Secondary schools that teach electronics and mechanics want a wooden tractor robot kit, driven by radio on a classroom table. Pupils build it with common hand tools, drive it, and take it apart at the end of the year for the next class. They should be able to see from outside how the drive reaches the ground. The course covers logic gates before programming, so nothing in the kit may need a program. The tractor must stand still unless a key is held, and one switch must cut all power.

The schools stock AA cells (IEC LR6), and the kit must run on these. Pupils must not reach the cells without a tool. Use is indoors, on bare tables and rubber mats.

The maker is a small laser-cutting workshop. Its laser cuts no hole under 4.9 mm in thick wood, and the sheet it buys varies by up to 1 mm in thickness between batches.

| Item | Target or limit |
|---|---|
| Storage space | 320 long, 170 wide, 200 mm high |
| Mass with cells | 1 kg at most |
| Supply | 6 V |
| Speed | 0.1 to 0.2 m/s |
| Turning | on the spot, on a table (friction 0.5) and on a mat (friction 1) |
| Ground clearance | 15 mm at least, for cables and mat edges |
| Hand squeezing a rear wheel | 50 N sideways at the rim, no lasting damage |
| Wheel held still under power | no damage |
| Changing cells | four screws at most |
| Volume | 200 kits a year |
| Parts and materials | 45 euros a kit at most |

# The design

**What the table and the hand ask**

I plan for 0.8 kg, or 7.8 N. When the tractor turns on the spot, one side can never push harder than friction under half the weight. At a rear wheel of 57.5 mm radius:

- Table: 3.9 N × 0.5 × 0.0575 m = 0.11 N m.
- Mat: 3.9 N × 1 × 0.0575 m = 0.22 N m. Part of the friction acts sideways, so I estimate 0.17 N m.

The squeeze is the hard structural case: 50 N × 57.5 mm = 2.9 N m, tilting the wheel on its axle.

**One motor a side, with the wheels as gears**

A cheap 120:1 plastic gearmotor gives 0.042 N m at 88 rpm. Fixed straight to a rear wheel it would run at 0.53 m/s and be too weak for the table. It needs a further reduction, and that reduction can be the part pupils see.

| Choice | Taken | Alternative | Why it loses |
|---|---|---|---|
| Steering | Each side driven separately | Pivoting front axle | Cannot turn on the spot |
| Drive | One motor and pinion a side, driving both wheels | Four direct motors | Rear wheels run at 0.53 m/s and front at 0.26; two more motors to pay for |
| Frame | Two side plates, screwed | Glued box | Cannot be rebuilt each year |
| Rear axle | Two stubs turning in one housing | Wheels turning on a fixed shaft | Bears in 14 mm of wood instead of 23.5 mm of plastic |

The rear wheel has 40 teeth, the pinion 10 and the front wheel 20, all module 2.75. The rear wheel gets 0.042 × 4 × 0.9 = 0.15 N m rated and 0.057 × 4 × 0.9 = 0.2 N m at peak. It turns at 22 rpm, which is 0.13 m/s.

The front wheel turns twice as fast, so its tip radius must be half the rear one: 28.7 against 57.5 mm. Unshifted front teeth would reach 30.25 mm and scrub by 5 %, so they get a profile shift of −0.55. The pinion gets +0.4, which nearly removes the undercut of a ten-tooth gear. Its tips stay 21 mm above the floor.

An open mesh could pinch a finger, though the motor presses with only 57 N mm / 13.75 mm = 4 N. A wheel turned by hand can pinch harder. So two clear covers a side close the 12 mm gap between side plate and guard: one above both meshes, screwed to the side plate, and one below the pinion, screwed to the guard. The side plate has no window behind the front mesh. The gaps left toward the teeth are at most 4 mm wide, save an 8 mm peep hole through the guard's 7 mm of wood.

**A gap that ignores the sheet's thickness**

Two gearmotors lie side by side between the plates. With screw heads they take 2 × (18.8 + 1.65) = 40.9 mm, so the gap is 42 mm.

Solid blocks of six layers would make that gap anything from 38.4 to 44.4 mm as the sheet runs from 6.4 to 7.4 mm. Nose and hitch therefore have five layers and one open gap, bridged by nylon spacers sawn to suit the batch: 7 mm long for 7 mm sheet. Layers and spacers thread on aluminium sleeves around the long M3 screws. Each screw draws on a nut held in the far layer.

The front plate passes through closed slots, and the bonnet's four tabs lie in closed slots too. The roof slides under fingers, and the rear plate hangs in hooks.

**Rear wheels that survive a squeeze**

Each wheel is a stack: toothed inner disc, two layers of arc spacers, toothed outer disc and lobed ring. Eight M3 screws come from the inside and bite in the ring, which saves sixteen nuts a kit. Uncut, a 40 mm screw would stand 3 to 8 mm proud of the ring, where a hand on the wheel meets its end. So the workshop cuts them to five thicknesses of each batch's sheet, 35 mm for 7 mm sheet, and rounds the cut ends. They end level with the ring. The 14 mm between the discs lets the guard pass, and the guard carries the outer end of the front axle.

The wheel is screwed to an aluminium stub 6.9 mm across. Bending gives 2,900 N mm / 32 mm³ = about 90 MPa, against a yield of about 240. A notch factor of 2 at the flange's corner makes it 180. Both stubs run in one printed housing that passes through both plates. A web in its middle takes the inward thrust, and an E-clip takes the outward thrust.

The front wheel turns on a 5 mm brass bush clamped by its axle screw.

**Pieces and processes at 200 a year**

A 3,000 euro mould would add 15 euros a kit in its first year, a third of the cost limit. So I use no moulds of our own. All wooden pieces are cut from 7 mm sheet.

| Pieces | Material | Process |
|---|---|---|
| 39 flat pieces, gears included | Plywood, pine | Laser; holes under 4.9 mm drilled in jigs that locate on laser cuts |
| Axle housing, drive hubs | PETG | Filament print; axle bores drilled |
| Four mesh covers | Clear PETG sheet, 1.5 mm | Laser, then bent on a hot wire |
| Stub axles | Aluminium 6061-T6 | Turned, flange holes milled |
| Front bushes | Brass C360 | Turned |
| Tie sleeves | Aluminium 6063-T6 | Sawn tube |
| Tie spacers | PA6 | Sawn tube |
| Control board | FR4 | Etched and placed |

Gearmotors, battery box, receiver, key fob, switch, plugs and screws are bought.

**Logic, current and leads**

Four AA cells give 6 V. Gates turn the four radio keys into the inputs of a double motor bridge, so there is no program. The board's model doesn't carry these chips yet. With no key held, the bridge coasts. Each key acts after 0.3 s, so a motor runs down before it reverses.

Each bridge limits its motor to 0.15 V / 0.22 ohm = 0.68 A. A resettable fuse inside the battery box protects everything outside it, and a rocker switch in the rear plate cuts all power.

Six leads run between the plates, and none crosses a moving joint. The battery plug is too large for the motor sockets. Each motor's leads have 170 mm between tie and plug, in a loop, so the pack can be drawn out.

**Building it and changing the cells**

1. Build the two rear wheels, the two sides with motors, pinions and upper covers, the nose and hitch, and the power pack.
2. Screw nose and hitch to the right side. Stand front plate, bonnet and axle housing in it, and close with the left side.
3. Push in the rear wheels and clip them from below. Add front wheels and guards, then the lower covers from below.
4. Plug in the motors, hang the pack, drive its lock screw and slide in the roof.

For new cells, undo the lock screw, lift the pack off its hooks, draw it back and undo the lid's screw.

**Check against the brief**

| Target | Verdict |
|---|---|
| Storage space | Met: 289 × 133 × 179 mm, in 320 × 170 × 200 |
| Mass | Met by estimate: 0.8 kg of 1 kg |
| Supply, AA cells | Met: four cells, 6 V |
| Speed | Met at 6 V: 0.13 m/s. Worn cells slow it to 0.1 at about 4.6 V, so it must be measured on them |
| Turn on a table | Met: at most 0.11 N m needed, 0.15 rated |
| Turn on a mat | Open: estimate 0.17 N m, above the rating and below the 0.2 peak. Short turns are to be tested; lasting ones need a gearmotor rated at 0.17 / 3.6 = 0.047 N m |
| Ground clearance | Met: 17.5 mm, under the lower covers; 15 needed |
| 50 N squeeze | To be tested. The stub holds at 180 MPa, but the hub's screws share 50 × (57.5 − 12) / 12 = 190 N, and the wood under them is unproven |
| Wheel held still | To be tested: current limited to 0.68 A, but the motor must shed 1.9 W |
| Still without a key, one power switch | Planned: the bridge coasts and the switch breaks the whole supply. The circuit must be drawn and tried |
| No program | Met: the key logic is gates, and the bought modules need no program |
| Cells out of reach | Met: lock screw and screwed lid |
| Changing cells | Met: two screws of four allowed |
| Common hand tools | Met for screws and clips: screwdriver, 2 mm hex key, 5.5 mm spanner, pliers. Who solders is to be settled |
| Sheet of 6.4 to 7.4 mm | Gap met, with spacers of 10 to 5 mm; the drive hubs' keys must be printed to suit each batch too |
| Rebuilt each year | To be tested: several screws press their thread into wood, which wears; holes that fail need inserts |
| Drive visible | Met: teeth seen from above through the clear covers, and through a hole in the guard over the front mesh |
| 200 kits a year | Not shown: no piece needs a mould, but the hours for 8,600 laser-cut pieces, mesh covers included, must be worked out |
| Cost | Not costed; two motors, no moulds and screws that bite in wood serve it. A priced parts list is due before release |

Some weak spots stay open. The pinion hangs on the gearbox's own plastic bearings, with its middle 14 mm out from the case; a long run must show their wear. At four of each wheel's eight screws only one spacer layer lies in the gap, so those need a wooden filler disc. The bonnet has 1.5 mm of play up and down in its slots, and 2 mm lengthwise, so they must be cut closer. Nothing latches the roof, so it can slide out when the tractor is tipped far back; a catch must be added.

design.py (build123d, millimetres) builds the pieces and their assembly, and ends with product, the parts list, where each made piece names the folder of its shop programs. Its other words: bodies: what moves as one, the first standing still; joins: how the copies of a body hold; joints: a tree, each at 0 in the pose drawn; holds_by: the pair that keeps a setting, or hand, or load; flexible: thin and springy; couples: gears, screws, belts and cables; rolls: how it runs on the floor; cables: drawn only; order: each copy with the way it comes from, and how far; show: about six seconds of the product at work; along: threaded on before the wire is fixed; yearly: how many are made in a year; spec: the ratings, loads, sizes and flows of such a product; drives: what moves each axis. Part 1 of 2:

FILE: design.py
"""Laser-cut plywood tractor robot, driven by radio. On each side one gearmotor turns a pinion that meshes with both wheels."""
from math import acos, cos, degrees, pi, radians, sin, sqrt, tan

from build123d import *


# ---------------------------------------------------------------- sizes
# x runs to the rear from the rear axle, z up from the floor; the left side is at -y.
SHEET = 7  # set to each batch's measured thickness, 6.4 to 7.4: the lengths of tie spacers and wheel screws follow it, and the gap stays
M3, M3_CLEAR, M3_PILOT, M3_TAP_DRILL = 3, 3.2, 2.4, 2.5
NUT_AF, NUT_H = 5.5, 2.4  # ISO 4032 M3
ST, ST_CLEAR, ST_PILOT = 2.2, 2.4, 1.6  # ST2.2 tapping screws
WASHER_D, WASHER = 9, 1  # DIN 7349 M3
TIE_SCREW_L, WHEEL_SCREW_L, AXLE_SCREW_L, CENTRE_SCREW_L, HUB_SCREW_L, STOP_SCREW_L = 55, 5 * SHEET, 35, 14, 14, 12
MOTOR_SCREW_L, LOCK_SCREW_L, PINION_SCREW_L, BOARD_SCREW_L, SHORT_TAPPER_L = 25, 12, 16, 9.5, 6.5
SLIP_FIT, PUSH_FIT, LEAD_IN = 0.1, 0.2, 0.4

# Depths from the middle plane; the right side mirrors the left
GAP = 42  # between the side plates; two gearmotors with their screw heads take 40.9
WALL_IN = GAP / 2
WALL_OUT = WALL_IN + SHEET
FLANGE_D, FLANGE_H, END_PLAY = 8, 3, 0.5  # the front bush's flange keeps its wheel off the side plate
FOOT_D, FOOT_H, FOOT_RISE = 11, 0.8, 1.2  # its tapered foot spreads the axle's load on the plywood
GUARD_SPACER_L = 12
GEAR_Y = WALL_OUT + FLANGE_H + END_PLAY
GUARD_Y = WALL_OUT + GUARD_SPACER_L
JOURNAL_D, WHEEL_BORE, BUSH_BORE, BUSH_CHAMFER = 5, 5.2, 3.1, 0.3
FRONT_JOURNAL = GUARD_SPACER_L - FLANGE_H - WASHER

# Gear train: 4:1 to the rear wheel, 2:1 to the front wheel; backlash 0.5, contact ratio 1.28
MODULE, PRESSURE_ANGLE, DEDENDUM, TOOTH_THINNING = 2.75, 20, 1.25, 0.1
REAR_TEETH, REAR_SHIFT, FRONT_TEETH = 40, -0.1, 20
PINION_TEETH, PINION_SHIFT = 10, 0.4
REAR_TIP_R = MODULE * (REAR_TEETH / 2 + 1 + REAR_SHIFT)
FRONT_TIP_R = REAR_TIP_R * FRONT_TEETH / REAR_TEETH
FRONT_SHIFT = FRONT_TIP_R / MODULE - FRONT_TEETH / 2 - 1
ROOT_ROUND = 1.2  # height of the round root of a tooth gap
REAR_MESH, FRONT_MESH, PINION_DIP = 69.9, 41.25, 15.5
REAR_AXLE = (0, REAR_TIP_R)
PINION_AXLE = (-REAR_MESH * cos(radians(PINION_DIP)), REAR_AXLE[1] - REAR_MESH * sin(radians(PINION_DIP)))
FRONT_DIP = 90 - degrees(acos((PINION_AXLE[1] - FRONT_TIP_R) / FRONT_MESH))
FRONT_AXLE = (PINION_AXLE[0] - FRONT_MESH * cos(radians(FRONT_DIP)), FRONT_TIP_R)
REAR_TURN = -2.5
PINION_TURN = PINION_DIP + 180 / PINION_TEETH - (REAR_TURN - PINION_DIP - 180) * REAR_TEETH / PINION_TEETH
FRONT_TURN = FRONT_DIP + 180 / FRONT_TEETH - (PINION_TURN - FRONT_DIP - 180) * PINION_TEETH / FRONT_TEETH

# Rear wheel stack
WHEEL_SCREWS, WHEEL_PCD, WHEEL_OPENING = 8, 54.5, 43.5
LOBE_R, LOBE_VALLEY_R, BUMP_R, BUMP_VALLEY_R = 7.2, 16, 8, 6
SPACER_SPAN = 2 * 360 / WHEEL_SCREWS  # an arc spacer lies on three screws
HUB_D, HUB_SCREWS, HUB_PCD, HUB_TURN, HUB_HOLE = 36, 3, 14, 32, 3.8

# Rear axle: each wheel is screwed to a flanged stub, and both stubs turn in one housing that spans the side plates
AXLE_BORE, AXLE_PLAY, AXLE_END_PLAY = 7, 0.1, 0.2
STUB_D, STUB_FLANGE_D, STUB_FLANGE_H, STUB_CHAMFER = AXLE_BORE - AXLE_PLAY, 24, 2.5, 0.4
STUB_HOLE, STUB_COUNTERSINK, SUNK_HEAD_D = 3.4, 6.8, 6.72  # ISO 10642 M3
SPIGOT_BORE, SPIGOT_L, SPIGOT_THREAD_L, SPIGOT_DRILL_DEPTH = 5, 6, 8.5, 10  # the spigot centres the inner disc, and is tapped M3
SPIGOT_D = SPIGOT_BORE - PUSH_FIT
CLIP_GROOVE_D, CLIP_GROOVE_W, CLIP_D, CLIP_T = 5, 0.75, 11, 0.7  # E-clip DIN 6799, size 5
HOUSING_W, HOUSING_H, HOUSING_TENON_W, HOUSING_WAIST_W, HOUSING_WAIST_L = 15, 14, 12, 20, 17
THRUST_WEB, CLIP_WINDOW_W, CLIP_WINDOW_L = 2, 12, 3.5  # a stub's tip bears inward on the web, its clip outward on the window's wall
STUB_L = GEAR_Y - THRUST_WEB / 2 - AXLE_END_PLAY
CLIP_Y = THRUST_WEB / 2 + CLIP_WINDOW_L - AXLE_END_PLAY  # the clip's outer face
LOCK_Z, LOCK_ARM, LOCK_POST, LOCK_HOLE = 70, 7, 9, 4  # one screw locks the rear plate to an arm of the housing
INSERT_D, INSERT_L = 4, 6

# Side plate
BELLY_Z = 19
ARCH_W, ARCH_Z, WINDOW_Z, WINDOW_R = 64, 43, 73, 47.5
NOSE_X, BLOCK_L, BLOCK_H, BLOCK_R = -198, 20, 41, 8
NOSE_FOOT_L, NOSE_FOOT_H = 24, 13
NOSE_SCREWS = {-1: (17, 6.5), 1: (5.5, 31.5)}  # by the side of the head, from the block's front lower corner
NOSE_HOLES, SPARE_HOLE = [(7, 25.5), (7, 15)], 3
LAYERS, LEFT_LAYERS = 5, 2  # a gap stays open between the left layers and the right ones
TIE_SPACER_D, TIE_SPACER_BORE, TIE_SPACER_L = 7, 4.2, GAP - LAYERS * SHEET  # a spacer bridges it at each screw
SLEEVE_D, SLEEVE_L = 4, GAP - SHEET - 1  # layers and spacer are threaded on a sleeve round each screw
LAYER_Y = [k * SHEET - WALL_IN + TIE_SPACER_L * (k >= LEFT_LAYERS) for k in range(LAYERS)]
HITCH_X, HITCH_Z, HITCH_R = 71, 22.5, 7
HITCH_SCREWS = {-1: (5, 33), 1: (14.5, 9)}
HITCH_HOLES = [(13.5, 26)]
NOTCH_W, NOTCH_Z, BONNET_R = 11, 38, 6.5
FRONT_SLOT, FRONT_SLOT_W, FRONT_SLOT_H = (-162.7, 29), 8.3, 48
BONNET_AT, BONNET_SLOPE, BONNET_RIM = (-146, 75.5), 9, 12.5  # the lower front corner of the first slot
BONNET_SLOT_L, BONNET_SLOT_H, BONNET_SLOT_PITCH = 18, 8.5, 85.5
SCUTTLE_U, SCUTTLE_R = 100.5, 28
BROW_Z, PILLAR_TOP, CAB_R = 157.5, (-41, 156), 3
ROOF_AT, ROOF_SLOPE, ROOF_EDGE_L = (-46.5, 173), 3.2, 109.5  # the cab's upper front corner
ROOF_SLOT_U, ROOF_SLOT_PITCH, ROOF_SLOT_L, ROOF_SLOT_DEPTH = 20.5, 49.5, 24.3, 11.6
FINGER_L, FINGER_H = 6.7, 2.3
CAB_BACK_X, EAR_Z, EAR_RISE, EAR_HOLE, EAR_HOLE_D = 42, 151, 1.2, (54, 171), 5
HOOK_Z, HOOK_GAP, HOOK_LIP, HOOK_LIP_H, HOOK_H = (102, 133), 9, 3.5, 5.5, 13
THROAT_R, TIP_R = 4, 0.8
SHAFT_HOLE = 15.5

# Guard
GUARD_SCREW, GUARD_SPACER_D = (-145, 34), 8
GUARD_BOTTOM_Z, GUARD_CHIN_X, GUARD_HEEL_X = 20, -144, -60
GUARD_ARCH = [(-150.5, 36), (-132, 53), (-104.5, 66), (-63, 68), (-40, 57.5)]
GUARD_TAIL, GUARD_R = (-40, 26), 5
PEEP_HOLE, PEEP_HOLE_OFFSET = 8, 15.5

# Clear covers keep fingers out of the meshes: bent strips that close the gap between side plate and guard
COVER_T, COVER_BEND, COVER_LEG, COVER_SCREW_Z = 1.5, 1, 11, 7
UPPER_COVER, UPPER_COVER_AT = (47, 11.5, 30), (-83.5, 59.5)  # length, depth and screw pitch; the middle of the lower edge
LOWER_COVER, LOWER_COVER_AT = (32, 20, 16), (-62, 17.5)

# Cross plates
SIDE_PLAY = 0.2
CROSS_W, TAB_R = GAP - 2 * SIDE_PLAY, 1.5
FRONT_PLATE_W, FRONT_PLATE_H, FRONT_PLATE_R = 65, 47.5, 5
LAMP_HOLE, LAMP_Y, LAMP_Z = 5.5, 15, 41.5
GRILLE_HOLE, GRILLE_Z = 6.5, 10
STOP_Y, STOP_Z = WALL_IN - 3.3, 12.5  # the heads of two screws stop the front plate between the side plates
BONNET_FRONT_U, BONNET_REAR_U, BONNET_TAB = -6, 109.5, 16
OPENING_U, OPENING_L, OPENING_W = 87.5, 18, 21
ROOF_FRONT_U, ROOF_REAR_U, ROOF_TAB = 3, 86, 16
REAR_TAB, REAR_PLATE_BOTTOM = 11, 84
TONGUE_W, TONGUE_L = 14, 20  # it takes the lock screw

# TT gearmotor and its hub
TT_THICK, TT_HIGH, TT_NOSE, TT_BOX_L, TT_NECK_L, TT_CAN_L = 18.8, 22.4, 11.2, 37, 11, 16
TT_SHAFT_D, TT_FLATS, TT_SHAFT_L, TT_SHAFT_HOLE = 5.4, 3.7, 9, 1.8
TT_HOLE_X, TT_HOLE_PITCH, TT_BOSS_X, TT_BOSS_D = 20.6, 17.5, 11.2, 4
TT_CAN_D, TT_CAN_FLATS = 20, 15
TT_TAG_X, TT_TAG_Y = TT_BOX_L - TT_NOSE + TT_NECK_L + TT_CAN_L + 2.5, 7
DRIVE_HUB_D, DRIVE_HUB_Y, KEY_L, KEY_W = 12, WALL_IN + 1.5, 7, 5.5
PINION_WASHER_D, PINION_WASHER_H = 8, 0.8

# Power pack: a carrier in the rear plate bears the battery box on its left and the board on its right
CARRIER_Y, CARRIER_X, CARRIER_Z, CARRIER_R = -1, -14, (84, 144), 4  # its left face, front edge, lower and upper edge
CARRIER_WINDOW, CARRIER_WINDOW_AT, CARRIER_TENON, CARRIER_TENON_Z = (42, 24), (13, 110.5), 12, (96, 130)
CELL_D, CELL_L, CELL_PITCH, CELLS = 14.3, 50.3, 15, 4  # IEC LR6
BOX_AT, BOX_L, BOX_W, BOX_H, BOX_SPLIT, BOX_FLOOR, BOX_WALL = (9.5, 110.5), 69, 64, 18.5, 11, 2, 1.5
BOX_BAY_L, BOX_HOLE_X, LID_SCREW_X, LID_SCREW_Z, LID_BOSS_D, LID_HOOK_W = 56, 17, 28, 13.5, 6, 20
FUSE_AT, FUSE_L, FUSE_W, FUSE_T, LEAD_HOLE_Y, LEAD_HOLE_Z, LEAD_HOLE_D = (28.8, 17), 12, 7, 3, 8, 7, 3.2
BOARD_AT, BOARD_L, BOARD_W, BOARD_T, BOARD_R, BOARD_SPACER = (14, 114), 54, 56, 1.6, 2, 3
BOARD_HOLES = [(x, y) for x in (-23, 23) for y in (-24, 24)]
# Side-entry sockets: JST XH for the battery at the board's upper edge, the smaller JST PH for the motors at its lower edge
XH = {"pitch": 2.5, "hole": 1, "wide": 7.4, "high": 6.1, "mouth": 9.2, "deep": 5, "plug": (5.8, 4.1, 7.8)}
PH = {"pitch": 2, "hole": 0.8, "wide": 5.9, "high": 4.8, "mouth": 6.25, "deep": 4.3, "plug": (4.7, 3.3, 6.85)}
SOCKETS = {"battery": (XH, (-11, BOARD_W / 2 - XH["mouth"]), 0),
           "left": (PH, (0, PH["mouth"] - BOARD_W / 2), 180), "right": (PH, (-12, PH["mouth"] - BOARD_W / 2), 180)}  # kind, place, turn
SWITCH_Z, SWITCH_L, SWITCH_W, SWITCH_H, SWITCH_BEZEL, SWITCH_NOTCH, ROCKER_THROW = 123, 13.5, 8.5, 11.5, 1, 16, 24
SWITCH_AT, SWITCH_LEG, SWITCH_PITCH, SWITCH_HOLE = (-20.5, SWITCH_Z - BOARD_AT[1]), 3, 5, 1.4
RECEIVER_AT, RECEIVER_L, RECEIVER_W, RECEIVER_PITCH, RECEIVER_HOLE, AERIAL_D, AERIAL_L = (15.5, 0), 28, 12, 2.54, 1, 4.5, 20
BOARD_Y = CARRIER_Y + SHEET + BOARD_SPACER
WIRE_D, WIRE_PITCH, LOOP_X = 1.3, 1.4, -80  # the motor leads lie in a loop under the bonnet
STRAP_W, STRAP_T, STRAP_HEAD, MOTOR_TIE_X = 2.5, 1, 4.5, 44  # cable ties

LOW = (Align.CENTER, Align.CENTER, Align.MIN)
HIGH = (Align.CENTER, Align.CENTER, Align.MAX)
CORNER = (Align.MIN, Align.MIN)


# ---------------------------------------------------------------- sketches
def polar(r, angle):
    return r * cos(radians(angle)), r * sin(radians(angle))


def along(origin, slope, u, v):
    """The point u along and v above a line that rises at slope from origin."""
    c, s = polar(1, slope)
    return origin[0] + u * c - v * s, origin[1] + u * s + v * c


def bonnet_point(u, v):
    return along(BONNET_AT, BONNET_SLOPE, u, v)


def roof_point(u, v):
    return along(ROOF_AT, ROOF_SLOPE, u, v)


def moved(points, x, z):
    return [(x + a, z + b) for a, b in points]


def outline(corners):
    """A face through corners (x, y, radius)."""
    with BuildSketch(mode=Mode.PRIVATE) as sketch:
        with BuildLine():
            FilletPolyline([c[:2] for c in corners], radius=[c[2] for c in corners], close=True)
        make_face()
    return sketch.sketch


def tabbed(start, end, tabs, length):
    """A cross plate from start to end along x, with a tab through each side plate from each x in tabs."""
    edge = [(start, CROSS_W / 2, 0)]
    for x in tabs:
        edge += [(x, CROSS_W / 2, 0), (x, WALL_OUT, TAB_R), (x + length, WALL_OUT, TAB_R), (x + length, CROSS_W / 2, 0)]
    edge = edge[:-1] if end == tabs[-1] + length else edge + [(end, CROSS_W / 2, 0)]
    return outline([(x, -y, r) for x, y, r in edge] + edge[::-1])


def gear(teeth, shift):
    """Involute teeth with round roots; one tooth points along +x."""
    pitch_r, alpha = MODULE * teeth / 2, radians(PRESSURE_ANGLE)
    base_r, tip_r, root_r = pitch_r * cos(alpha), pitch_r + MODULE * (1 + shift), pitch_r - MODULE * (DEDENDUM - shift)
    thickness = MODULE * (pi / 2 + 2 * shift * tan(alpha)) - TOOTH_THINNING
    foot_r = root_r + ROOT_ROUND
    flank_r, step = max(base_r, foot_r), 360 / teeth

    def flank(r, centre, side):
        roll = acos(min(base_r / r, 1))
        return polar(r, centre + side * degrees(thickness / (2 * pitch_r) + tan(alpha) - alpha - tan(roll) + roll))

    with BuildSketch(mode=Mode.PRIVATE) as sketch:
        with BuildLine(mode=Mode.PRIVATE) as tooth:
            for side in (-1, 1):
                ThreePointArc(*(flank(r, 0, side) for r in (flank_r, (flank_r + tip_r) / 2, tip_r)))
                if foot_r < flank_r:
                    Line(flank(foot_r, 0, side), flank(flank_r, 0, side))
            ThreePointArc(flank(tip_r, 0, -1), (tip_r, 0), flank(tip_r, 0, 1))
            ThreePointArc(flank(foot_r, 0, 1), polar(root_r, step / 2), flank(foot_r, step, -1))
        make_face([edge.rotate(Axis.Z, k * step) for k in range(teeth) for edge in tooth.edges()])
    return sketch.sketch


def wavy(lobe_r, valley_r, way):
    """Arcs about the wheel screws, joined by tangent valleys: outside them (way 1) or inside them (way -1)."""
    half, screw_r, reach = 180 / WHEEL_SCREWS, WHEEL_PCD / 2, lobe_r + valley_r
    ahead, aside = polar(screw_r, half)
    valley_at = ahead + way * sqrt(reach**2 - aside**2)

    def touch(angle, side):
        screw, valley = Vector(polar(screw_r, angle)), Vector(polar(valley_at, angle + side * half))
        return screw + (valley - screw) * (lobe_r / reach)

    with BuildSketch(mode=Mode.PRIVATE) as sketch:
        with BuildLine():
            for angle in (2 * half * k for k in range(WHEEL_SCREWS)):
                ThreePointArc(touch(angle, -1), polar(screw_r + way * lobe_r, angle), touch(angle, 1))
                ThreePointArc(touch(angle, 1), polar(valley_at - way * valley_r, angle + half), touch(angle + 2 * half, -1))
        make_face()
    return sketch.sketch


def double_flat(diameter, flats):
    with BuildSketch(mode=Mode.PRIVATE) as sketch:
        Circle(diameter / 2)
        Rectangle(diameter, flats, mode=Mode.INTERSECT)
    return sketch.sketch


def side_outline():
    nose_top, notch_x, hitch_end = BELLY_Z + BLOCK_H, NOSE_X + BLOCK_L, HITCH_X + BLOCK_L
    arch = [(-ARCH_W / 2, BELLY_Z, CAB_R), (-ARCH_W / 2, ARCH_Z, BLOCK_R), (ARCH_W / 2, ARCH_Z, BLOCK_R), (ARCH_W / 2, HITCH_Z, CAB_R)]
    corners = [(NOSE_X, BELLY_Z, BLOCK_R), *arch, (hitch_end, HITCH_Z, HITCH_R),
               (hitch_end, HITCH_Z + BLOCK_H, HITCH_R), (CAB_BACK_X, HITCH_Z + BLOCK_H, BLOCK_R)]
    # Hooks for the rear plate
    lip_in, lip_out = CAB_BACK_X + HOOK_GAP, CAB_BACK_X + HOOK_GAP + HOOK_LIP
    for z in HOOK_Z:
        corners += [(CAB_BACK_X, z - HOOK_H, THROAT_R), (lip_out, z - HOOK_H, TAB_R), (lip_out, z + HOOK_LIP_H, TIP_R),
                    (lip_in, z + HOOK_LIP_H, TIP_R), (lip_in, z, 0), (CAB_BACK_X, z, 0)]
    ear = roof_point(ROOF_EDGE_L, 0)
    corners += [(CAB_BACK_X, EAR_Z, THROAT_R), (ear[0], EAR_Z + EAR_RISE, CAB_R), (*ear, CAB_R)]
    # The roof drops into two slots and slides forward under their fingers
    for u in (ROOF_SLOT_U + ROOF_SLOT_PITCH, ROOF_SLOT_U):
        slot = [(ROOF_SLOT_L, 0, TAB_R), (ROOF_SLOT_L, -ROOF_SLOT_DEPTH, THROAT_R), (0, -ROOF_SLOT_DEPTH, 0),
                (0, -FINGER_H, 0), (FINGER_L, -FINGER_H, TIP_R), (FINGER_L, 0, TIP_R)]
        corners += [(*roof_point(u + a, b), r) for a, b, r in slot]
    # Windscreen pillar, bonnet and nose
    grille_x, rim = notch_x + NOTCH_W, bonnet_point(0, BONNET_RIM)
    corners += [(*ROOF_AT, CAB_R), (ROOF_AT[0], BROW_Z, CAB_R), (*PILLAR_TOP, CAB_R), (*bonnet_point(SCUTTLE_U, BONNET_RIM), SCUTTLE_R),
                (grille_x, rim[1] + (grille_x - rim[0]) * tan(radians(BONNET_SLOPE)), BONNET_R),
                (grille_x, NOTCH_Z, NOTCH_W / 2), (notch_x, NOTCH_Z, NOTCH_W / 2), (notch_x, nose_top, BLOCK_R), (NOSE_X, nose_top, BLOCK_R)]
    return outline(corners)


MOTOR_HOLES = [(TT_HOLE_X, way * TT_HOLE_PITCH / 2) for way in (-1, 1)]
BOX_HOLES = [(way * BOX_HOLE_X, 0) for way in (-1, 1)]
SWITCH_PINS = [(0, way * SWITCH_PITCH / 2) for way in (-1, 1)]
RECEIVER_PINS = [(0, k * RECEIVER_PITCH) for k in range(-3, 4)]


def socket_pins(kind):
    return [(way * kind["pitch"] / 2, 0) for way in (-1, 1)]


def cover_holes(cover):
    """The two screw holes of a mesh cover, from the middle of its lower edge."""
    return [(way * cover[2] / 2, COVER_SCREW_Z) for way in (-1, 1)]


# ---------------------------------------------------------------- chassis
def make_side_plate():
    with BuildPart() as part:
        extrude(side_outline(), SHEET, dir=(0, 0, 1))
        with BuildSketch():
            with Locations(FRONT_SLOT):
                Rectangle(FRONT_SLOT_W, FRONT_SLOT_H, align=CORNER)
            with Locations(bonnet_point(0, 0), bonnet_point(BONNET_SLOT_PITCH, 0)):
                Rectangle(BONNET_SLOT_L, BONNET_SLOT_H, rotation=BONNET_SLOPE, align=CORNER)
            # Keyhole for the drive hub and the gearmotor's boss
            with Locations(PINION_AXLE):
                Circle(SHAFT_HOLE / 2)
                SlotCenterPoint((TT_BOSS_X / 2, 0), (TT_BOSS_X, 0), TT_BOSS_D + 2 * PUSH_FIT)
            # Mortise for the axle housing
            with Locations(REAR_AXLE):
                Rectangle(HOUSING_TENON_W + PUSH_FIT, HOUSING_H + PUSH_FIT)
        extrude(amount=SHEET, mode=Mode.SUBTRACT)
        # Window behind the rear wheel
        with BuildSketch() as window:
            with Locations(REAR_AXLE):
                Circle(WINDOW_R)
            with Locations((REAR_AXLE[0], WINDOW_Z)):
                Rectangle(ARCH_W, WINDOW_R, align=(Align.CENTER, Align.MIN), mode=Mode.INTERSECT)
            fillet(window.vertices(), CAB_R)
        extrude(amount=SHEET, mode=Mode.SUBTRACT)
        with Locations(FRONT_AXLE, GUARD_SCREW, *moved(NOSE_SCREWS.values(), NOSE_X, BELLY_Z), *moved(HITCH_SCREWS.values(), HITCH_X, HITCH_Z)):
            Hole(M3_CLEAR / 2)
        with Locations(*moved(NOSE_HOLES, NOSE_X, BELLY_Z), *moved(HITCH_HOLES, HITCH_X, HITCH_Z)):
            Hole(SPARE_HOLE / 2)
        with Locations(*moved(MOTOR_HOLES, *PINION_AXLE)):
            Hole(M3_PILOT / 2)
        with Locations(*moved(cover_holes(UPPER_COVER), *UPPER_COVER_AT)):
            Hole(ST_PILOT / 2)
        with Locations(EAR_HOLE):
            Hole(EAR_HOLE_D / 2)
    return part.part


def block_layer(shape, screws, spare_holes, end):
    """A layer of the nose or hitch. The one at the left (-1) or right (1) end holds the nut of the screw from the other side."""
    with BuildPart() as part:
        extrude(shape, SHEET, dir=(0, 0, 1))
        with Locations(*screws.values()):
            Hole((SLEEVE_D + SLIP_FIT) / 2)
        with Locations(*spare_holes):
            Hole(SPARE_HOLE / 2)
        if end:
            with BuildSketch(), Locations(screws[-end]):
                RegularPolygon((NUT_AF + SLIP_FIT) / 2, 6, major_radius=False, rotation=30)
            extrude(amount=SHEET, mode=Mode.SUBTRACT)
    return part.part


def make_nose_layer(end=0):
    step = NOSE_FOOT_L - BLOCK_L
    shape = outline([(0, 0, BLOCK_R), (NOSE_FOOT_L, 0, THROAT_R), (NOSE_FOOT_L, NOSE_FOOT_H, THROAT_R), (BLOCK_L, NOSE_FOOT_H + step, THROAT_R),
                     (BLOCK_L, BLOCK_H, BLOCK_R), (0, BLOCK_H, BLOCK_R)])
    return block_layer(shape, NOSE_SCREWS, NOSE_HOLES, end)


def make_nose_left_layer():
    return make_nose_layer(end=-1)


def make_nose_right_layer():
    return make_nose_layer(end=1)


def make_hitch_layer(end=0):
    # Stacked like the nose
    return block_layer(RectangleRounded(BLOCK_L, BLOCK_H, HITCH_R, align=CORNER), HITCH_SCREWS, HITCH_HOLES, end)


def make_hitch_left_layer():
    return make_hitch_layer(end=-1)


def make_hitch_right_layer():
    return make_hitch_layer(end=1)


def make_tie_sleeve():
    return ring(SLEEVE_D, M3_CLEAR, SLEEVE_L)


def make_tie_spacer():
    return ring(TIE_SPACER_D, TIE_SPACER_BORE, TIE_SPACER_L)


def make_front_plate():
    with BuildPart() as part:
        with BuildSketch():
            RectangleRounded(FRONT_PLATE_W, FRONT_PLATE_H, FRONT_PLATE_R, align=(Align.CENTER, Align.MIN))
        extrude(amount=SHEET)
        with Locations((-LAMP_Y, LAMP_Z), (LAMP_Y, LAMP_Z)):
            Hole(LAMP_HOLE / 2)
        with Locations((0, GRILLE_Z)):
            Hole(GRILLE_HOLE / 2)
        with Locations((-STOP_Y, STOP_Z), (STOP_Y, STOP_Z)):
            Hole(M3_PILOT / 2)
    return part.part


def make_bonnet():
    with BuildPart() as part:
        extrude(tabbed(BONNET_FRONT_U, BONNET_REAR_U, (0, BONNET_SLOT_PITCH), BONNET_TAB), SHEET, dir=(0, 0, 1))
        with Locations((OPENING_U, 0)):
            Box(OPENING_L, OPENING_W, SHEET, align=LOW, mode=Mode.SUBTRACT)
    return part.part


def make_roof():
    with BuildPart() as part:
        extrude(tabbed(ROOF_FRONT_U, ROOF_REAR_U, (ROOF_SLOT_U, ROOF_SLOT_U + ROOF_SLOT_PITCH), ROOF_TAB), SHEET, dir=(0, 0, 1))
    return part.part


def make_rear_plate():
    with BuildPart() as part:
        extrude(tabbed(REAR_PLATE_BOTTOM, HOOK_Z[-1] + REAR_TAB, HOOK_Z, REAR_TAB), SHEET, dir=(0, 0, 1))
        with BuildSketch():
            with Locations((REAR_PLATE_BOTTOM, 0)):
                RectangleRounded(2 * TONGUE_L, TONGUE_W, THROAT_R)
        extrude(amount=SHEET)
        # Mortises for the carrier, a notch for the power switch, and the lock screw's hole
        with BuildSketch():
            with Locations(*[(z, CARRIER_Y + SHEET / 2) for z in CARRIER_TENON_Z]):
                Rectangle(CARRIER_TENON + SLIP_FIT, SHEET + SLIP_FIT)
            with Locations((SWITCH_Z, BOARD_Y)):
                Rectangle(SWITCH_NOTCH, GAP, align=(Align.CENTER, Align.MIN))
        extrude(amount=SHEET, mode=Mode.SUBTRACT)
        with Locations((LOCK_Z, 0)):
            Hole(LOCK_HOLE / 2)
    return part.part


def make_carrier():
    # It stands forward from the rear plate, glued in by two tenons
    bottom, top = CARRIER_Z
    back = [(CAB_BACK_X + out, z + way * CARRIER_TENON / 2, TIP_R if out else 0)
            for z in CARRIER_TENON_Z for out, way in ((0, -1), (SHEET, -1), (SHEET, 1), (0, 1))]
    with BuildPart() as part:
        extrude(outline([(CARRIER_X, bottom, CARRIER_R), (CAB_BACK_X, bottom, 0), *back, (CAB_BACK_X, top, 0), (CARRIER_X, top, CARRIER_R)]), SHEET, dir=(0, 0, 1))
        with BuildSketch(), Locations(CARRIER_WINDOW_AT):
            RectangleRounded(*CARRIER_WINDOW, CARRIER_R)
        extrude(amount=SHEET, mode=Mode.SUBTRACT)
        with Locations(*moved(BOARD_HOLES, *BOARD_AT), *moved([hole[::-1] for hole in BOX_HOLES], *BOX_AT)):
            Hole(ST_PILOT / 2)
    return part.part


def make_guard():
    with BuildPart() as part:
        with BuildSketch() as sketch:
            with BuildLine():
                rise = ThreePointArc(*GUARD_ARCH[:3])
                crown = TangentArc(*GUARD_ARCH[2:4], tangent=rise % 1)
                TangentArc(*GUARD_ARCH[3:], tangent=crown % 1)
                Line(GUARD_ARCH[-1], GUARD_TAIL)
                TangentArc((GUARD_HEEL_X, GUARD_BOTTOM_Z), GUARD_TAIL, tangent=(1, 0))
                Polyline((GUARD_HEEL_X, GUARD_BOTTOM_Z), (GUARD_CHIN_X, GUARD_BOTTOM_Z), GUARD_ARCH[0])
            make_face()
            ends = sketch.vertices().sort_by(Axis.X)
            fillet(ends[:2] + ends[-2:], GUARD_R)
        extrude(amount=SHEET, dir=(0, 0, 1))
        with Locations(FRONT_AXLE, GUARD_SCREW):
            Hole(M3_CLEAR / 2)
        with Locations(PINION_AXLE):
            Hole(SHAFT_HOLE / 2)
        with Locations(along(PINION_AXLE, FRONT_DIP, -PEEP_HOLE_OFFSET, 0)):
            Hole(PEEP_HOLE / 2)
        with Locations(*moved(cover_holes(LOWER_COVER), *LOWER_COVER_AT)):
            Hole(ST_PILOT / 2)
    return part.part


def bent_cover(cover):
    """A clear strip bent to an L: its leg stands up along y, its foot reaches along z."""
    length, depth, _ = cover
    profile = outline([(0, 0, COVER_BEND + COVER_T), (COVER_LEG, 0, 0), (COVER_LEG, COVER_T, 0),
                       (COVER_T, COVER_T, COVER_BEND), (COVER_T, depth, 0), (0, depth, 0)])
    with BuildPart() as part:
        extrude(Plane.YZ.offset(-length / 2) * profile, length, dir=(1, 0, 0))
        fillet(part.edges().filter_by(Axis.Z).group_by(Axis.Y)[-1] + part.edges().filter_by(Axis.Y).group_by(Axis.Z)[-1], TAB_R)
        with Locations(*cover_holes(cover)):
            Hole(ST_CLEAR / 2)
    return part.part


def make_upper_cover():
    return bent_cover(UPPER_COVER)


def make_lower_cover():
    return bent_cover(LOWER_COVER)


# ---------------------------------------------------------------- wheels and drive
def make_front_wheel():
    with BuildPart() as part:
        extrude(gear(FRONT_TEETH, FRONT_SHIFT), SHEET, dir=(0, 0, 1))
        Hole(WHEEL_BORE / 2)
    return part.part


def make_pinion():
    # Behind the guard's large hole
    with BuildPart() as part:
        extrude(gear(PINION_TEETH, PINION_SHIFT), SHEET, dir=(0, 0, 1))
        Box(KEY_L + PUSH_FIT, KEY_W + PUSH_FIT, SHEET, align=LOW, mode=Mode.SUBTRACT)
    return part.part


def make_inner_disc():
    with BuildPart() as part:
        extrude(gear(REAR_TEETH, REAR_SHIFT), SHEET, dir=(0, 0, 1))
        Hole(SPIGOT_BORE / 2)
        with PolarLocations(WHEEL_PCD / 2, WHEEL_SCREWS):
            Hole(M3_CLEAR / 2)
        with PolarLocations(HUB_PCD / 2, HUB_SCREWS, HUB_TURN):
            Hole(M3_PILOT / 2)
    return part.part


def make_outer_disc():
    with BuildPart() as part:
        extrude(gear(REAR_TEETH, REAR_SHIFT), SHEET, dir=(0, 0, 1))
        Hole(WHEEL_OPENING / 2)
        with PolarLocations(WHEEL_PCD / 2, WHEEL_SCREWS):
            Hole(M3_CLEAR / 2)
    return part.part


def make_arc_spacer():
    with BuildPart() as part:
        with BuildSketch():
            with BuildLine(mode=Mode.PRIVATE):
                middle = CenterArc((0, 0), WHEEL_PCD / 2, 0, SPACER_SPAN)
            SlotArc(middle, WHEEL_PCD - WHEEL_OPENING)
        extrude(amount=SHEET, dir=(0, 0, 1))
        with PolarLocations(WHEEL_PCD / 2, 3, 0, SPACER_SPAN, endpoint=True):
            Hole(M3_CLEAR / 2)
    return part.part


def make_lobed_ring():
    with BuildPart() as part:
        extrude(wavy(LOBE_R, LOBE_VALLEY_R, 1), SHEET, dir=(0, 0, 1))
        extrude(wavy(BUMP_R, BUMP_VALLEY_R, -1), SHEET, dir=(0, 0, 1), mode=Mode.SUBTRACT)
        with PolarLocations(WHEEL_PCD / 2, WHEEL_SCREWS):
            Hole(M3_PILOT / 2)
    return part.part


def make_hub_disc():
    # The centre screw clamps it and the inner disc to the stub's flange; the hub screws' tips stand in its three holes
    with BuildPart() as part:
        Cylinder(HUB_D / 2, SHEET, align=LOW)
        Hole(M3_CLEAR / 2)
        with PolarLocations(HUB_PCD / 2, HUB_SCREWS):
            Hole(HUB_HOLE / 2)
    return part.part


def make_stub_axle():
    """z = 0 is the flange's face that bears on the inner disc; the journal points to -z."""
    with BuildPart() as part:
        Cylinder(STUB_D / 2, STUB_L, align=HIGH)
        Cylinder(SPIGOT_D / 2, SPIGOT_L, align=LOW)
        rims = part.edges().filter_by(GeomType.CIRCLE).sort_by(Axis.Z)
        chamfer([rims[0], rims[-1]], STUB_CHAMFER)
        Cylinder(STUB_FLANGE_D / 2, STUB_FLANGE_H, align=HIGH)
        with BuildSketch(Plane.XY.offset(CLIP_Y - GEAR_Y)):
            Circle(STUB_D)
            Circle(CLIP_GROOVE_D / 2, mode=Mode.SUBTRACT)
        extrude(amount=-CLIP_GROOVE_W, mode=Mode.SUBTRACT)
        with Locations((0, 0, SPIGOT_L)):
            Hole(M3 / 2, SPIGOT_THREAD_L)
            Hole(M3_TAP_DRILL / 2, SPIGOT_DRILL_DEPTH)
        with Locations(Plane.XY.offset(-STUB_FLANGE_H).reverse()), PolarLocations(HUB_PCD / 2, HUB_SCREWS):
            CounterSinkHole(STUB_HOLE / 2, STUB_COUNTERSINK / 2, STUB_FLANGE_H, counter_sink_angle=90)
    return part.part


def make_axle_housing():
    """The origin is on the rear axle, in the middle plane; the tenons pass through the side plates."""
    bed, lock = -HOUSING_H / 2, LOCK_Z - REAR_AXLE[1]
    root, post, top = HOUSING_WAIST_W / 2, CAB_BACK_X - LOCK_POST, lock + LOCK_POST / 2
    with BuildPart() as part:
        Box(HOUSING_TENON_W, 2 * WALL_OUT, HOUSING_H)
        chamfer(part.edges().filter_by(Axis.Y, reverse=True), LEAD_IN)
        Box(HOUSING_W, CROSS_W, HOUSING_H)
        Box(HOUSING_WAIST_W, HOUSING_WAIST_L, HOUSING_H)
        # Arm and post for the rear plate's lock screw
        arm = outline([(root, bed, 0), (CAB_BACK_X, bed, 0), (CAB_BACK_X, top, TAB_R), (post, top, TAB_R), (post, bed + LOCK_ARM, THROAT_R), (root, bed + LOCK_ARM, 0)])
        extrude(Plane.XZ * arm, LOCK_POST / 2, both=True)
        with Locations(Plane.YZ.offset(CAB_BACK_X) * Pos(0, lock)):
            Hole(INSERT_D / 2, LOCK_POST)
        for side in (-1, 1):
            with Locations((0, side * (THRUST_WEB + CLIP_WINDOW_L) / 2, 0)):
                Box(CLIP_WINDOW_W, CLIP_WINDOW_L, HOUSING_H, mode=Mode.SUBTRACT)
            with Locations(Plane((0, side * WALL_OUT, 0), z_dir=(0, side, 0))):
                CounterSinkHole(AXLE_BORE / 2, AXLE_BORE / 2 + LEAD_IN, WALL_OUT - CLIP_Y, counter_sink_angle=90)
    return part.part


def make_drive_hub():
    # The socket fits a TT gearmotor's shaft, 5.4 with 3.7 over the flats; the key drives the pinion
    barrel, socket = GEAR_Y - DRIVE_HUB_Y, WALL_IN + TT_SHAFT_L - DRIVE_HUB_Y
    with BuildPart() as part:
        Cylinder(DRIVE_HUB_D / 2, barrel, align=LOW)
        extrude(double_flat(TT_SHAFT_D + PUSH_FIT, TT_FLATS + PUSH_FIT), socket, mode=Mode.SUBTRACT)
        chamfer(part.edges().group_by(Axis.Z)[0], LEAD_IN)
        with Locations((0, 0, barrel)):
            Box(KEY_L, KEY_W, SHEET, align=LOW)
        chamfer(part.edges().group_by(Axis.Z)[-1], LEAD_IN)
        Hole(ST_CLEAR / 2)
    return part.part


def make_front_bush():
    """A flanged sleeve that the axle screw clamps to the side plate; the wheel turns on it."""
    with BuildPart() as part:
        Cylinder(FLANGE_D / 2, FLANGE_H, align=LOW)
        chamfer(part.edges().filter_by(GeomType.CIRCLE).sort_by(Axis.Z)[-1], BUSH_CHAMFER)
        Cylinder(FOOT_D / 2, FOOT_H, align=LOW)
        with Locations((0, 0, FOOT_H)):
            Cone(FOOT_D / 2, FLANGE_D / 2, FOOT_RISE, align=LOW)
        Cylinder(JOURNAL_D / 2, FLANGE_H + FRONT_JOURNAL, align=LOW)
        chamfer(part.edges().filter_by(GeomType.CIRCLE).sort_by(Axis.Z)[-1], BUSH_CHAMFER, BUSH_CHAMFER / 2, reference=part.faces().filter_by(GeomType.CYLINDER).sort_by(Axis.Z)[-1])
        Hole(BUSH_BORE / 2)
    return part.part


def make_control_board():
    # Key logic and a current-limited double bridge
    with BuildPart() as part:
        with BuildSketch():
            RectangleRounded(BOARD_L, BOARD_W, BOARD_R)
        extrude(amount=BOARD_T)
        with Locations(*BOARD_HOLES):
            Hole(ST_CLEAR / 2)
        for kind, place, _ in SOCKETS.values():
            with Locations(*moved(socket_pins(kind), *place)):
                Hole(kind["hole"] / 2)
        with Locations(*moved(SWITCH_PINS, *SWITCH_AT)):
            Hole(SWITCH_HOLE / 2)
        with Locations(*moved(RECEIVER_PINS, *RECEIVER_AT)):
            Hole(RECEIVER_HOLE / 2)
    return part.part


# ---------------------------------------------------------------- bought parts
def screw(d, length, head_d=5.6, head_h=2.4, point=0.35, point_d=2.3):
    """A cross-recessed pan head screw; the shank points to -z."""
    with BuildPart() as part:
        with BuildSketch(Plane.XZ):
            with BuildLine():
                Polyline((0, head_h), (0, -length), (point_d / 2, -length), (d / 2, point - length), (d / 2, 0), (head_d / 2, 0), (head_d / 2, 0.45 * head_h))
                TangentArc((0.2 * head_d, head_h), (head_d / 2, 0.45 * head_h), tangent=(1, 0))
                Line((0, head_h), (0.2 * head_d, head_h))
            make_face()
        revolve(axis=Axis.Z)
        for plane in (Plane.XZ, Plane.YZ):
            with BuildSketch(plane):
                Polygon((-0.3 * head_d, head_h), (-0.08 * head_d, 0.25 * head_h), (0.08 * head_d, 0.25 * head_h), (0.3 * head_d, head_h), align=None)
            extrude(amount=0.07 * head_d, both=True, mode=Mode.SUBTRACT)
    return part.part


def button_screw(length):
    """ISO 7380 M3; the shank points to -z."""
    head_d, head_h, rim, key = 5.7, 1.65, 0.25, 2
    with BuildPart() as part:
        with BuildSketch(Plane.XZ):
            with BuildLine():
                Polyline((head_d / 2, rim), (head_d / 2, 0), (M3 / 2, 0), (M3 / 2, 0.35 - length), (1.15, -length), (0, -length), (0, head_h), (1.3, head_h))
                RadiusArc((1.3, head_h), (head_d / 2, rim), 3.3)
            make_face()
        revolve(axis=Axis.Z)
        with BuildSketch(Plane.XY.offset(head_h)):
            RegularPolygon(key / 2, 6, major_radius=False)
        extrude(amount=-1.1, mode=Mode.SUBTRACT)
    return part.part


def sunk_screw(length):
    """ISO 10642 M3; z = 0 is the top of the head, the shank points to -z."""
    with BuildPart() as part:
        Cylinder(M3 / 2, length, align=HIGH)
        chamfer(part.edges().sort_by(Axis.Z)[0], 0.3)
        Cone(M3 / 2, SUNK_HEAD_D / 2, (SUNK_HEAD_D - M3) / 2, align=HIGH)
        with BuildSketch():
            RegularPolygon(1, 6, major_radius=False)
        extrude(amount=-1.1, mode=Mode.SUBTRACT)
    return part.part


def tapping_screw(length):
    return screw(ST, length, head_d=4.2, head_h=1.8, point=1.75, point_d=0.4)


def ring(outside, bore, height):
    with BuildPart() as part:
        Cylinder(outside / 2, height, align=LOW)
        Hole(bore / 2)
    return part.part


def cable_tie(held, wires_at, head_at):
    """A strap drawn round the section held and round the wires that lie on it."""
    with BuildPart() as part:
        with BuildSketch():
            add(offset(held, STRAP_T, mode=Mode.PRIVATE))
            with Locations((0, wires_at)):
                SlotCenterToCenter(2 * WIRE_PITCH, WIRE_PITCH + 2 * STRAP_T)
                SlotCenterToCenter(2 * WIRE_PITCH, WIRE_PITCH + 0.2, mode=Mode.SUBTRACT)
            with Locations((0, head_at)):
                Rectangle(STRAP_HEAD, STRAP_HEAD, align=(Align.CENTER, Align.MAX))
            add(held, mode=Mode.SUBTRACT)
        extrude(amount=STRAP_W / 2, both=True)
    return part.part


def make_motor_tie():
    return cable_tie(double_flat(TT_CAN_D, TT_CAN_FLATS).rotate(Axis.Z, 90), (TT_CAN_D + WIRE_PITCH) / 2, -TT_CAN_D / 2)


def make_tie_nut():
    with BuildPart() as part:
        with BuildSketch():
            RegularPolygon(NUT_AF / 2, 6, major_radius=False)
        extrude(amount=NUT_H)
        Hole(M3 / 2)
    return part.part


def make_lock_nut():
    with BuildPart() as part:
        add(make_tie_nut())
        Cylinder(2.6, 4, align=LOW)
        chamfer(part.edges().sort_by(Axis.Z)[-1], 0.4)
        Hole(M3 / 2)
    return part.part


def make_lock_insert():
    with BuildPart() as part:
        Cylinder(INSERT_D / 2, INSERT_L, align=HIGH)
        Hole(M3 / 2)
    return part.part


def make_axle_clip():
    """An E-clip; its mouth opens toward +x."""
    with BuildPart() as part:
        with BuildSketch():
            Circle(CLIP_D / 2)
            Circle(CLIP_GROOVE_D / 2, mode=Mode.SUBTRACT)
            Rectangle(CLIP_D, 4.1, align=(Align.MIN, Align.CENTER), mode=Mode.SUBTRACT)
        extrude(amount=CLIP_T)
    return part.part


def make_gearmotor():
    """The case of a TT gearmotor: z = 0 is the face that lies on the side plate, the motor points to +x."""
    box_end, middle = TT_BOX_L - TT_NOSE, -TT_THICK / 2
    with BuildPart() as part:
        extrude(outline([(-TT_NOSE, -TT_HIGH / 2, 5), (box_end, -TT_HIGH / 2, 0), (box_end, TT_HIGH / 2, 0), (-TT_NOSE, TT_HIGH / 2, 5)]), TT_THICK, dir=(0, 0, -1))
        # Motor seat, can, end cap boss and solder tags
        start = box_end
        for diameter, flats, length in ((TT_HIGH, TT_THICK - 1.4, TT_NECK_L), (TT_CAN_D, TT_CAN_FLATS, TT_CAN_L), (10, 9, 2)):
            extrude(Plane.YZ.offset(start) * Pos(0, middle) * double_flat(diameter, flats), length)
            start += length
        with Locations((TT_TAG_X, -TT_TAG_Y, middle), (TT_TAG_X, TT_TAG_Y, middle)):
            Box(3, 0.4, 2, align=(Align.MAX, Align.CENTER, Align.CENTER))
        # Front lug and locating boss
        with Locations((-TT_NOSE - 2.5, 0, middle)):
            Box(5, 5, 2.5)
            Hole(1.4)
        with Locations((TT_BOSS_X, 0)):
            Cylinder(TT_BOSS_D / 2, 1.8, align=LOW)
        with Locations(*MOTOR_HOLES):
            Hole(M3_CLEAR / 2)
        Cylinder(TT_SHAFT_D / 2 + 0.05, TT_THICK - 2, align=HIGH, mode=Mode.SUBTRACT)
    return part.part


def make_gearmotor_shaft():
    with BuildPart() as part:
        with Locations((0, 0, TT_SHAFT_L)):
            Cylinder(TT_SHAFT_D / 2, TT_SHAFT_L + TT_THICK - 2.1, align=HIGH)
            with GridLocations(0, TT_FLATS + 2, 1, 2):
                Box(TT_SHAFT_D, 2, TT_SHAFT_L - 1, align=HIGH, mode=Mode.SUBTRACT)
        Cylinder(TT_SHAFT_HOLE / 2, TT_SHAFT_L, align=LOW, mode=Mode.SUBTRACT)
    return part.part


CELL_Z = BOX_FLOOR + CELL_D / 2
BAY_X = BOX_WALL + (BOX_BAY_L - BOX_L) / 2  # the middle of the cells' bay
CELL_PLUS_X = BOX_BAY_L / 2 - 1
CELL_PLACES = [((k - (CELLS - 1) / 2) * CELL_PITCH, 1 if k % 2 else -1) for k in range(CELLS)]  # across the box, the way of its plus
BOX_TAGS = [(BAY_X + BOX_BAY_L / 2 + BOX_WALL, y, BOX_FLOOR + FUSE_T / 2) for y, _ in (CELL_PLACES[0], CELL_PLACES[-1])]  # minus, plus


def make_battery_box():
    """The tray of a closed box for four AA cells, which stand 5 proud of it. Tags and fuse lie in a room at its +x end."""
    with BuildPart() as part:
        Box(BOX_L, BOX_W, BOX_SPLIT, align=LOW)
        with Locations((0, 0, BOX_FLOOR)):
            Box(BOX_L - 2 * BOX_WALL, BOX_W - 2 * BOX_WALL, BOX_H, align=LOW, mode=Mode.SUBTRACT)
        with Locations((BAY_X + (BOX_BAY_L + BOX_WALL) / 2, 0)):
            Box(BOX_WALL, BOX_W, BOX_SPLIT, align=LOW)
        # Plus studs and minus springs
        for y, way in CELL_PLACES:
            axis = Plane((BAY_X, y, CELL_Z), z_dir=(way, 0, 0))
            with Locations(axis.offset(CELL_PLUS_X)):
                Cylinder(1.8, BOX_BAY_L / 2 - CELL_PLUS_X, align=LOW)
            with Locations(axis.offset(-BOX_BAY_L / 2)):
                Cone(4, 2.5, BOX_BAY_L / 2 + CELL_PLUS_X - CELL_L, align=LOW)
        with Locations(*BOX_TAGS):
            Box(1.5, 1, FUSE_T, align=(Align.MIN, Align.CENTER, Align.CENTER))
        with Locations((LID_SCREW_X, 0)):
            Cylinder(LID_BOSS_D / 2, BOX_SPLIT, align=LOW)
        with Locations((LID_SCREW_X, 0, BOX_FLOOR)):
            Cylinder(ST_PILOT / 2, BOX_SPLIT, align=LOW, mode=Mode.SUBTRACT)
        # Window for the lid's hook, and the leads' hole
        with Locations((-BOX_L / 2, 0, BOX_SPLIT - 3)):
            Box(2 * BOX_WALL, LID_HOOK_W + PUSH_FIT, BOX_WALL + PUSH_FIT, mode=Mode.SUBTRACT)
        with Locations(Plane.YZ.offset(BOX_L / 2) * Pos(LEAD_HOLE_Y, LEAD_HOLE_Z)):
            Hole(LEAD_HOLE_D / 2, BOX_WALL)
        with Locations(*BOX_HOLES):
            Hole(ST_CLEAR / 2)
    return part.part


def make_battery_lid():
    """It slides along +x until its hook is home, and one screw holds it."""
    hook_z = BOX_SPLIT - 3
    with BuildPart() as part:
        with Locations((0, 0, BOX_SPLIT)):
            Box(BOX_L, BOX_W, BOX_H - BOX_SPLIT, align=LOW)
            Box(BOX_L - 2 * BOX_WALL, BOX_W - 2 * BOX_WALL, CELL_Z + CELL_D / 2 + 2 * PUSH_FIT - BOX_SPLIT, align=LOW, mode=Mode.SUBTRACT)
        with Locations((-BOX_L / 2, 0, hook_z - BOX_WALL / 2)):
            Box(BOX_WALL, LID_HOOK_W, BOX_H - hook_z, align=(Align.MAX, Align.CENTER, Align.MIN))
            Box(2, LID_HOOK_W, BOX_WALL, align=LOW)
        with Locations((LID_SCREW_X, 0, BOX_SPLIT)):
            Cylinder(LID_BOSS_D / 2, BOX_H - BOX_SPLIT, align=LOW)
        with Locations((LID_SCREW_X, 0, BOX_H)):
            CounterBoreHole(ST_CLEAR / 2, 2.3, BOX_H - LID_SCREW_Z)
    return part.part


def make_fuse():
    """A radial resettable fuse that lies flat; one leg reaches the box's plus tag, the other takes the red lead."""
    with BuildPart() as part:
        with BuildSketch():
            RectangleRounded(FUSE_W, FUSE_L - 2, 2)
        extrude(amount=FUSE_T)
        with Locations((-2.5, 0, FUSE_T / 2), (2.5, 0, FUSE_T / 2)):
            Cylinder(0.3, FUSE_L / 2 + 1, rotation=(-90, 0, 0), align=LOW)
    return part.part


def make_cell():
    with BuildPart() as part:
        Cylinder(CELL_D / 2, CELL_L - 1.2, align=LOW)
        chamfer(part.edges().filter_by(GeomType.CIRCLE), 0.4)
        Cylinder(2.55, CELL_L, align=LOW)
    return part.part


def plug_body(kind, length, grip=0):
    """A JST plug with the rib that keys it, from the floor of its socket along +y."""
    wide, high, _ = kind["plug"]
    with BuildPart(mode=Mode.PRIVATE) as part:
        with BuildSketch(Plane.XZ.offset(kind["deep"] - kind["mouth"])):
            with Locations((0, kind["high"] / 2)):
                Rectangle(wide + grip, high + grip)
                Rectangle(1.2, kind["high"] / 2, align=(Align.CENTER, Align.MIN))
        extrude(amount=-length)
    return part.part

def socket(kind):
    """A side-entry socket on z = 0, with its pins about the origin and its mouth toward +y."""
    with BuildPart() as part:
        with Locations((0, kind["mouth"])):
            Box(kind["wide"], kind["mouth"] + 1.3, kind["high"], align=(Align.CENTER, Align.MAX, Align.MIN))
        add(plug_body(kind, kind["deep"]), mode=Mode.SUBTRACT)
        with Locations(*socket_pins(kind)):
            Cylinder(kind["hole"] / 2 - 0.05, 3.4, align=HIGH)
    return part.part


def plug_end(kind):
    return kind["mouth"] - kind["deep"] + kind["plug"][2]


def plug(kind):
    _, high, length = kind["plug"]
    with BuildPart() as part:
        add(plug_body(kind, length, grip=0.04))
        with Locations((0, plug_end(kind), kind["high"] / 2)):
            Box(kind["wide"], 0.8, high, align=(Align.CENTER, Align.MAX, Align.CENTER))
    return part.part


def make_receiver():
    """A radio module on its row of pins, with its coil aerial toward +y."""
    with BuildPart() as part:
        Box(RECEIVER_PITCH, len(RECEIVER_PINS) * RECEIVER_PITCH, 2.5, align=LOW)
        with Locations(*RECEIVER_PINS):
            Cylinder(RECEIVER_HOLE / 2 - 0.05, 3, align=HIGH)
        with Locations((RECEIVER_W / 2 - 1.5, 0, 2.5)):
            Box(RECEIVER_W, RECEIVER_L, 1, align=LOW)
            with GridLocations(0, 10, 1, 2):
                Box(4, 5, 2.5, align=LOW)
        with Locations(Plane((1, RECEIVER_L / 2, 4), z_dir=(0, 1, 0))):
            Cylinder(0.8, 4)
            with Locations((0, 0, 1.5)):
                Cylinder(AERIAL_D / 2, AERIAL_L, align=LOW)
    return part.part


def make_switch():
    """The rocker faces +z; the legs bend toward +y, through the board."""
    with BuildPart() as part:
        Box(SWITCH_L, SWITCH_W, SWITCH_H, align=LOW)
        with Locations((0, 0, SWITCH_H)):
            Box(SWITCH_L + 1.5, SWITCH_W + 2 * SWITCH_BEZEL, 1.5, align=HIGH)
            Box(11.5, 6.8, 4.5, align=HIGH, mode=Mode.SUBTRACT)
        with Locations(Plane.XZ * Pos(0, SWITCH_H - 1.5)):
            Cylinder(0.8, 8, mode=Mode.SUBTRACT)
        with GridLocations(SWITCH_PITCH, 0, 2, 1):
            Box(SWITCH_HOLE, 0.8, SWITCH_LEG + SWITCH_HOLE / 2, align=HIGH)
            with Locations((0, 0, -SWITCH_LEG)):
                Cylinder(SWITCH_HOLE / 2 - 0.05, SWITCH_W / 2 + 3.4, rotation=(-90, 0, 0), align=LOW)
    return part.part


def make_rocker():
    with BuildPart() as part:
        with BuildSketch(Plane.XZ):
            Polygon((-5, -1.9), (5, -1.9), (5, 3), (0, 2.4), (-5, 3), align=None)
        extrude(amount=3.3, both=True)
        with Locations(Plane.XZ):
            Cylinder(0.75, 7.8)
    return part.part


# ---------------------------------------------------------------- places
SIDES = {-1: "left", 1: "right"}


def layer(side, point, depth, turn=0):
    """A flat piece that stands upright with its inner face at depth from the middle plane."""
    return Pos(point[0], -depth if side < 0 else depth + SHEET, point[1]) * Rot(90, 0, 0) * Rot(0, 0, turn)


def outward(side, point, depth, turn=0):
    """A round piece at depth whose z points away from the middle plane."""
    return Pos(point[0], side * depth, point[1]) * Rot(-side * 90, 0, 0) * Rot(0, 0, -side * turn)


def inward(side, point, depth):
    return outward(side, point, depth) * Rot(180, 0, 0)


def on_wheel(diameter, count, turn=0):
    return moved([polar(diameter / 2, REAR_TURN + turn + 360 * k / count) for k in range(count)], *REAR_AXLE)


def xyz(point, y):
    return [point[0], y, point[1]]


def upright(way, point, y):
    """A mesh cover with the middle of its lower edge at point; its foot reaches along y toward way."""
    return Location(Plane(xyz(point, y), x_dir=(-way, 0, 0), z_dir=(0, way, 0)))


BONNET = Pos(xyz(BONNET_AT, 0)) * Rot(0, -BONNET_SLOPE, 0)
ROOF = Pos(xyz(roof_point(0, -ROOF_SLOT_DEPTH), 0)) * Rot(0, -ROOF_SLOPE, 0)
FRONT_PLATE = Location(Plane((FRONT_SLOT[0] + (FRONT_SLOT_W - SHEET) / 2, 0, FRONT_SLOT[1]), x_dir=(0, 1, 0), z_dir=(1, 0, 0)))
REAR_PLATE = Location(Plane((CAB_BACK_X + SHEET, 0, 0), x_dir=(0, 0, 1), z_dir=(-1, 0, 0)))
BOX = Location(Plane(xyz(BOX_AT, CARRIER_Y), x_dir=(0, 0, 1), z_dir=(0, -1, 0)))
FUSE = BOX * Pos(*FUSE_AT, BOX_FLOOR)
BOARD = Location(Plane(xyz(BOARD_AT, BOARD_Y), x_dir=(-1, 0, 0), z_dir=(0, 1, 0)))
SWITCH = BOARD * Location(Plane((SWITCH_AT[0] - SWITCH_LEG, SWITCH_AT[1], BOARD_T + SWITCH_W / 2), x_dir=(0, 1, 0), z_dir=(-1, 0, 0)))
ROCKER = SWITCH * Pos(0, 0, SWITCH_H - 1.5)
SOCKET_AT = {name: BOARD * Pos(*place, BOARD_T) * Rot(0, 0, turn) for name, (_, place, turn) in SOCKETS.items()}
LOCK = Pos(CAB_BACK_X, 0, LOCK_Z) * Rot(0, 90, 0)
MOTOR_AT = {side: outward(side, PINION_AXLE, WALL_IN) for side in SIDES}
MOTOR_TIE_AT = {side: Location(Plane((PINION_AXLE[0] + MOTOR_TIE_X, side * (WALL_IN - TT_THICK / 2), PINION_AXLE[1]), x_dir=(0, 1, 0), z_dir=(1, 0, 0))) for side in SIDES}
TIE_SCREWS = {side: moved([NOSE_SCREWS[side]], NOSE_X, BELLY_Z) + moved([HITCH_SCREWS[side]], HITCH_X, HITCH_Z) for side in SIDES}
SPACER_TURNS = [(1, -90), (1, 90), (2, -45), (2, 135)]  # layer of the stack, angle of the first hole

if __name__ == "__main__":
    side_plate, guard, nose_layer, hitch_layer = make_side_plate(), make_guard(), make_nose_layer(), make_hitch_layer()
    tie_sleeve, tie_spacer, tie_nut, stub_axle, axle_clip = make_tie_sleeve(), make_tie_spacer(), make_tie_nut(), make_stub_axle(), make_axle_clip()
    inner_disc, outer_disc, arc_spacer, lobed_ring, hub_disc = make_inner_disc(), make_outer_disc(), make_arc_spacer(), make_lobed_ring(), make_hub_disc()
    front_wheel, pinion, drive_hub, front_bush = make_front_wheel(), make_pinion(), make_drive_hub(), make_front_bush()
    gearmotor, gearmotor_shaft, cell, motor_socket, motor_plug = make_gearmotor(), make_gearmotor_shaft(), make_cell(), socket(PH), plug(PH)
    tie_screw, wheel_screw, axle_screw, centre_screw = screw(M3, TIE_SCREW_L), button_screw(WHEEL_SCREW_L), screw(M3, AXLE_SCREW_L), screw(M3, CENTRE_SCREW_L)
    hub_screw, stop_screw, motor_screw = sunk_screw(HUB_SCREW_L), screw(M3, STOP_SCREW_L), button_screw(MOTOR_SCREW_L)
    pinion_screw, board_screw, short_tapper = tapping_screw(PINION_SCREW_L), tapping_screw(BOARD_SCREW_L), tapping_screw(SHORT_TAPPER_L)
    lock_nut, washer, pinion_washer = make_lock_nut(), ring(WASHER_D, M3_CLEAR, WASHER), ring(PINION_WASHER_D, 2.7, PINION_WASHER_H)
    guard_spacer, board_spacer, motor_tie = ring(GUARD_SPACER_D, M3_CLEAR, GUARD_SPACER_L), ring(5, ST_CLEAR, BOARD_SPACER), make_motor_tie()
    upper_cover, lower_cover = make_upper_cover(), make_lower_cover()
    covers = ((UPPER_COVER, UPPER_COVER_AT, WALL_OUT), (LOWER_COVER, LOWER_COVER_AT, GUARD_Y + SHEET))
    nose, hitch, guard_screws = (NOSE_X, BELLY_Z), (HITCH_X, HITCH_Z), (FRONT_AXLE, GUARD_SCREW)
    hub_heads = GEAR_Y - STUB_FLANGE_H + (STUB_COUNTERSINK - SUNK_HEAD_D) / 2

    assembly = Compound(children=[
        *[layer(s, (0, 0), WALL_IN) * side_plate for s in SIDES],  # Side plate
        layer(1, nose, LAYER_Y[0]) * make_nose_left_layer(),  # Nose left layer-1
        *[layer(1, nose, y) * nose_layer for y in LAYER_Y[1:-1]],  # Nose layer
        layer(1, nose, LAYER_Y[-1]) * make_nose_right_layer(),  # Nose right layer-1
        layer(1, hitch, LAYER_Y[0]) * make_hitch_left_layer(),  # Hitch left layer-1
        *[layer(1, hitch, y) * hitch_layer for y in LAYER_Y[1:-1]],  # Hitch layer
        layer(1, hitch, LAYER_Y[-1]) * make_hitch_right_layer(),  # Hitch right layer-1
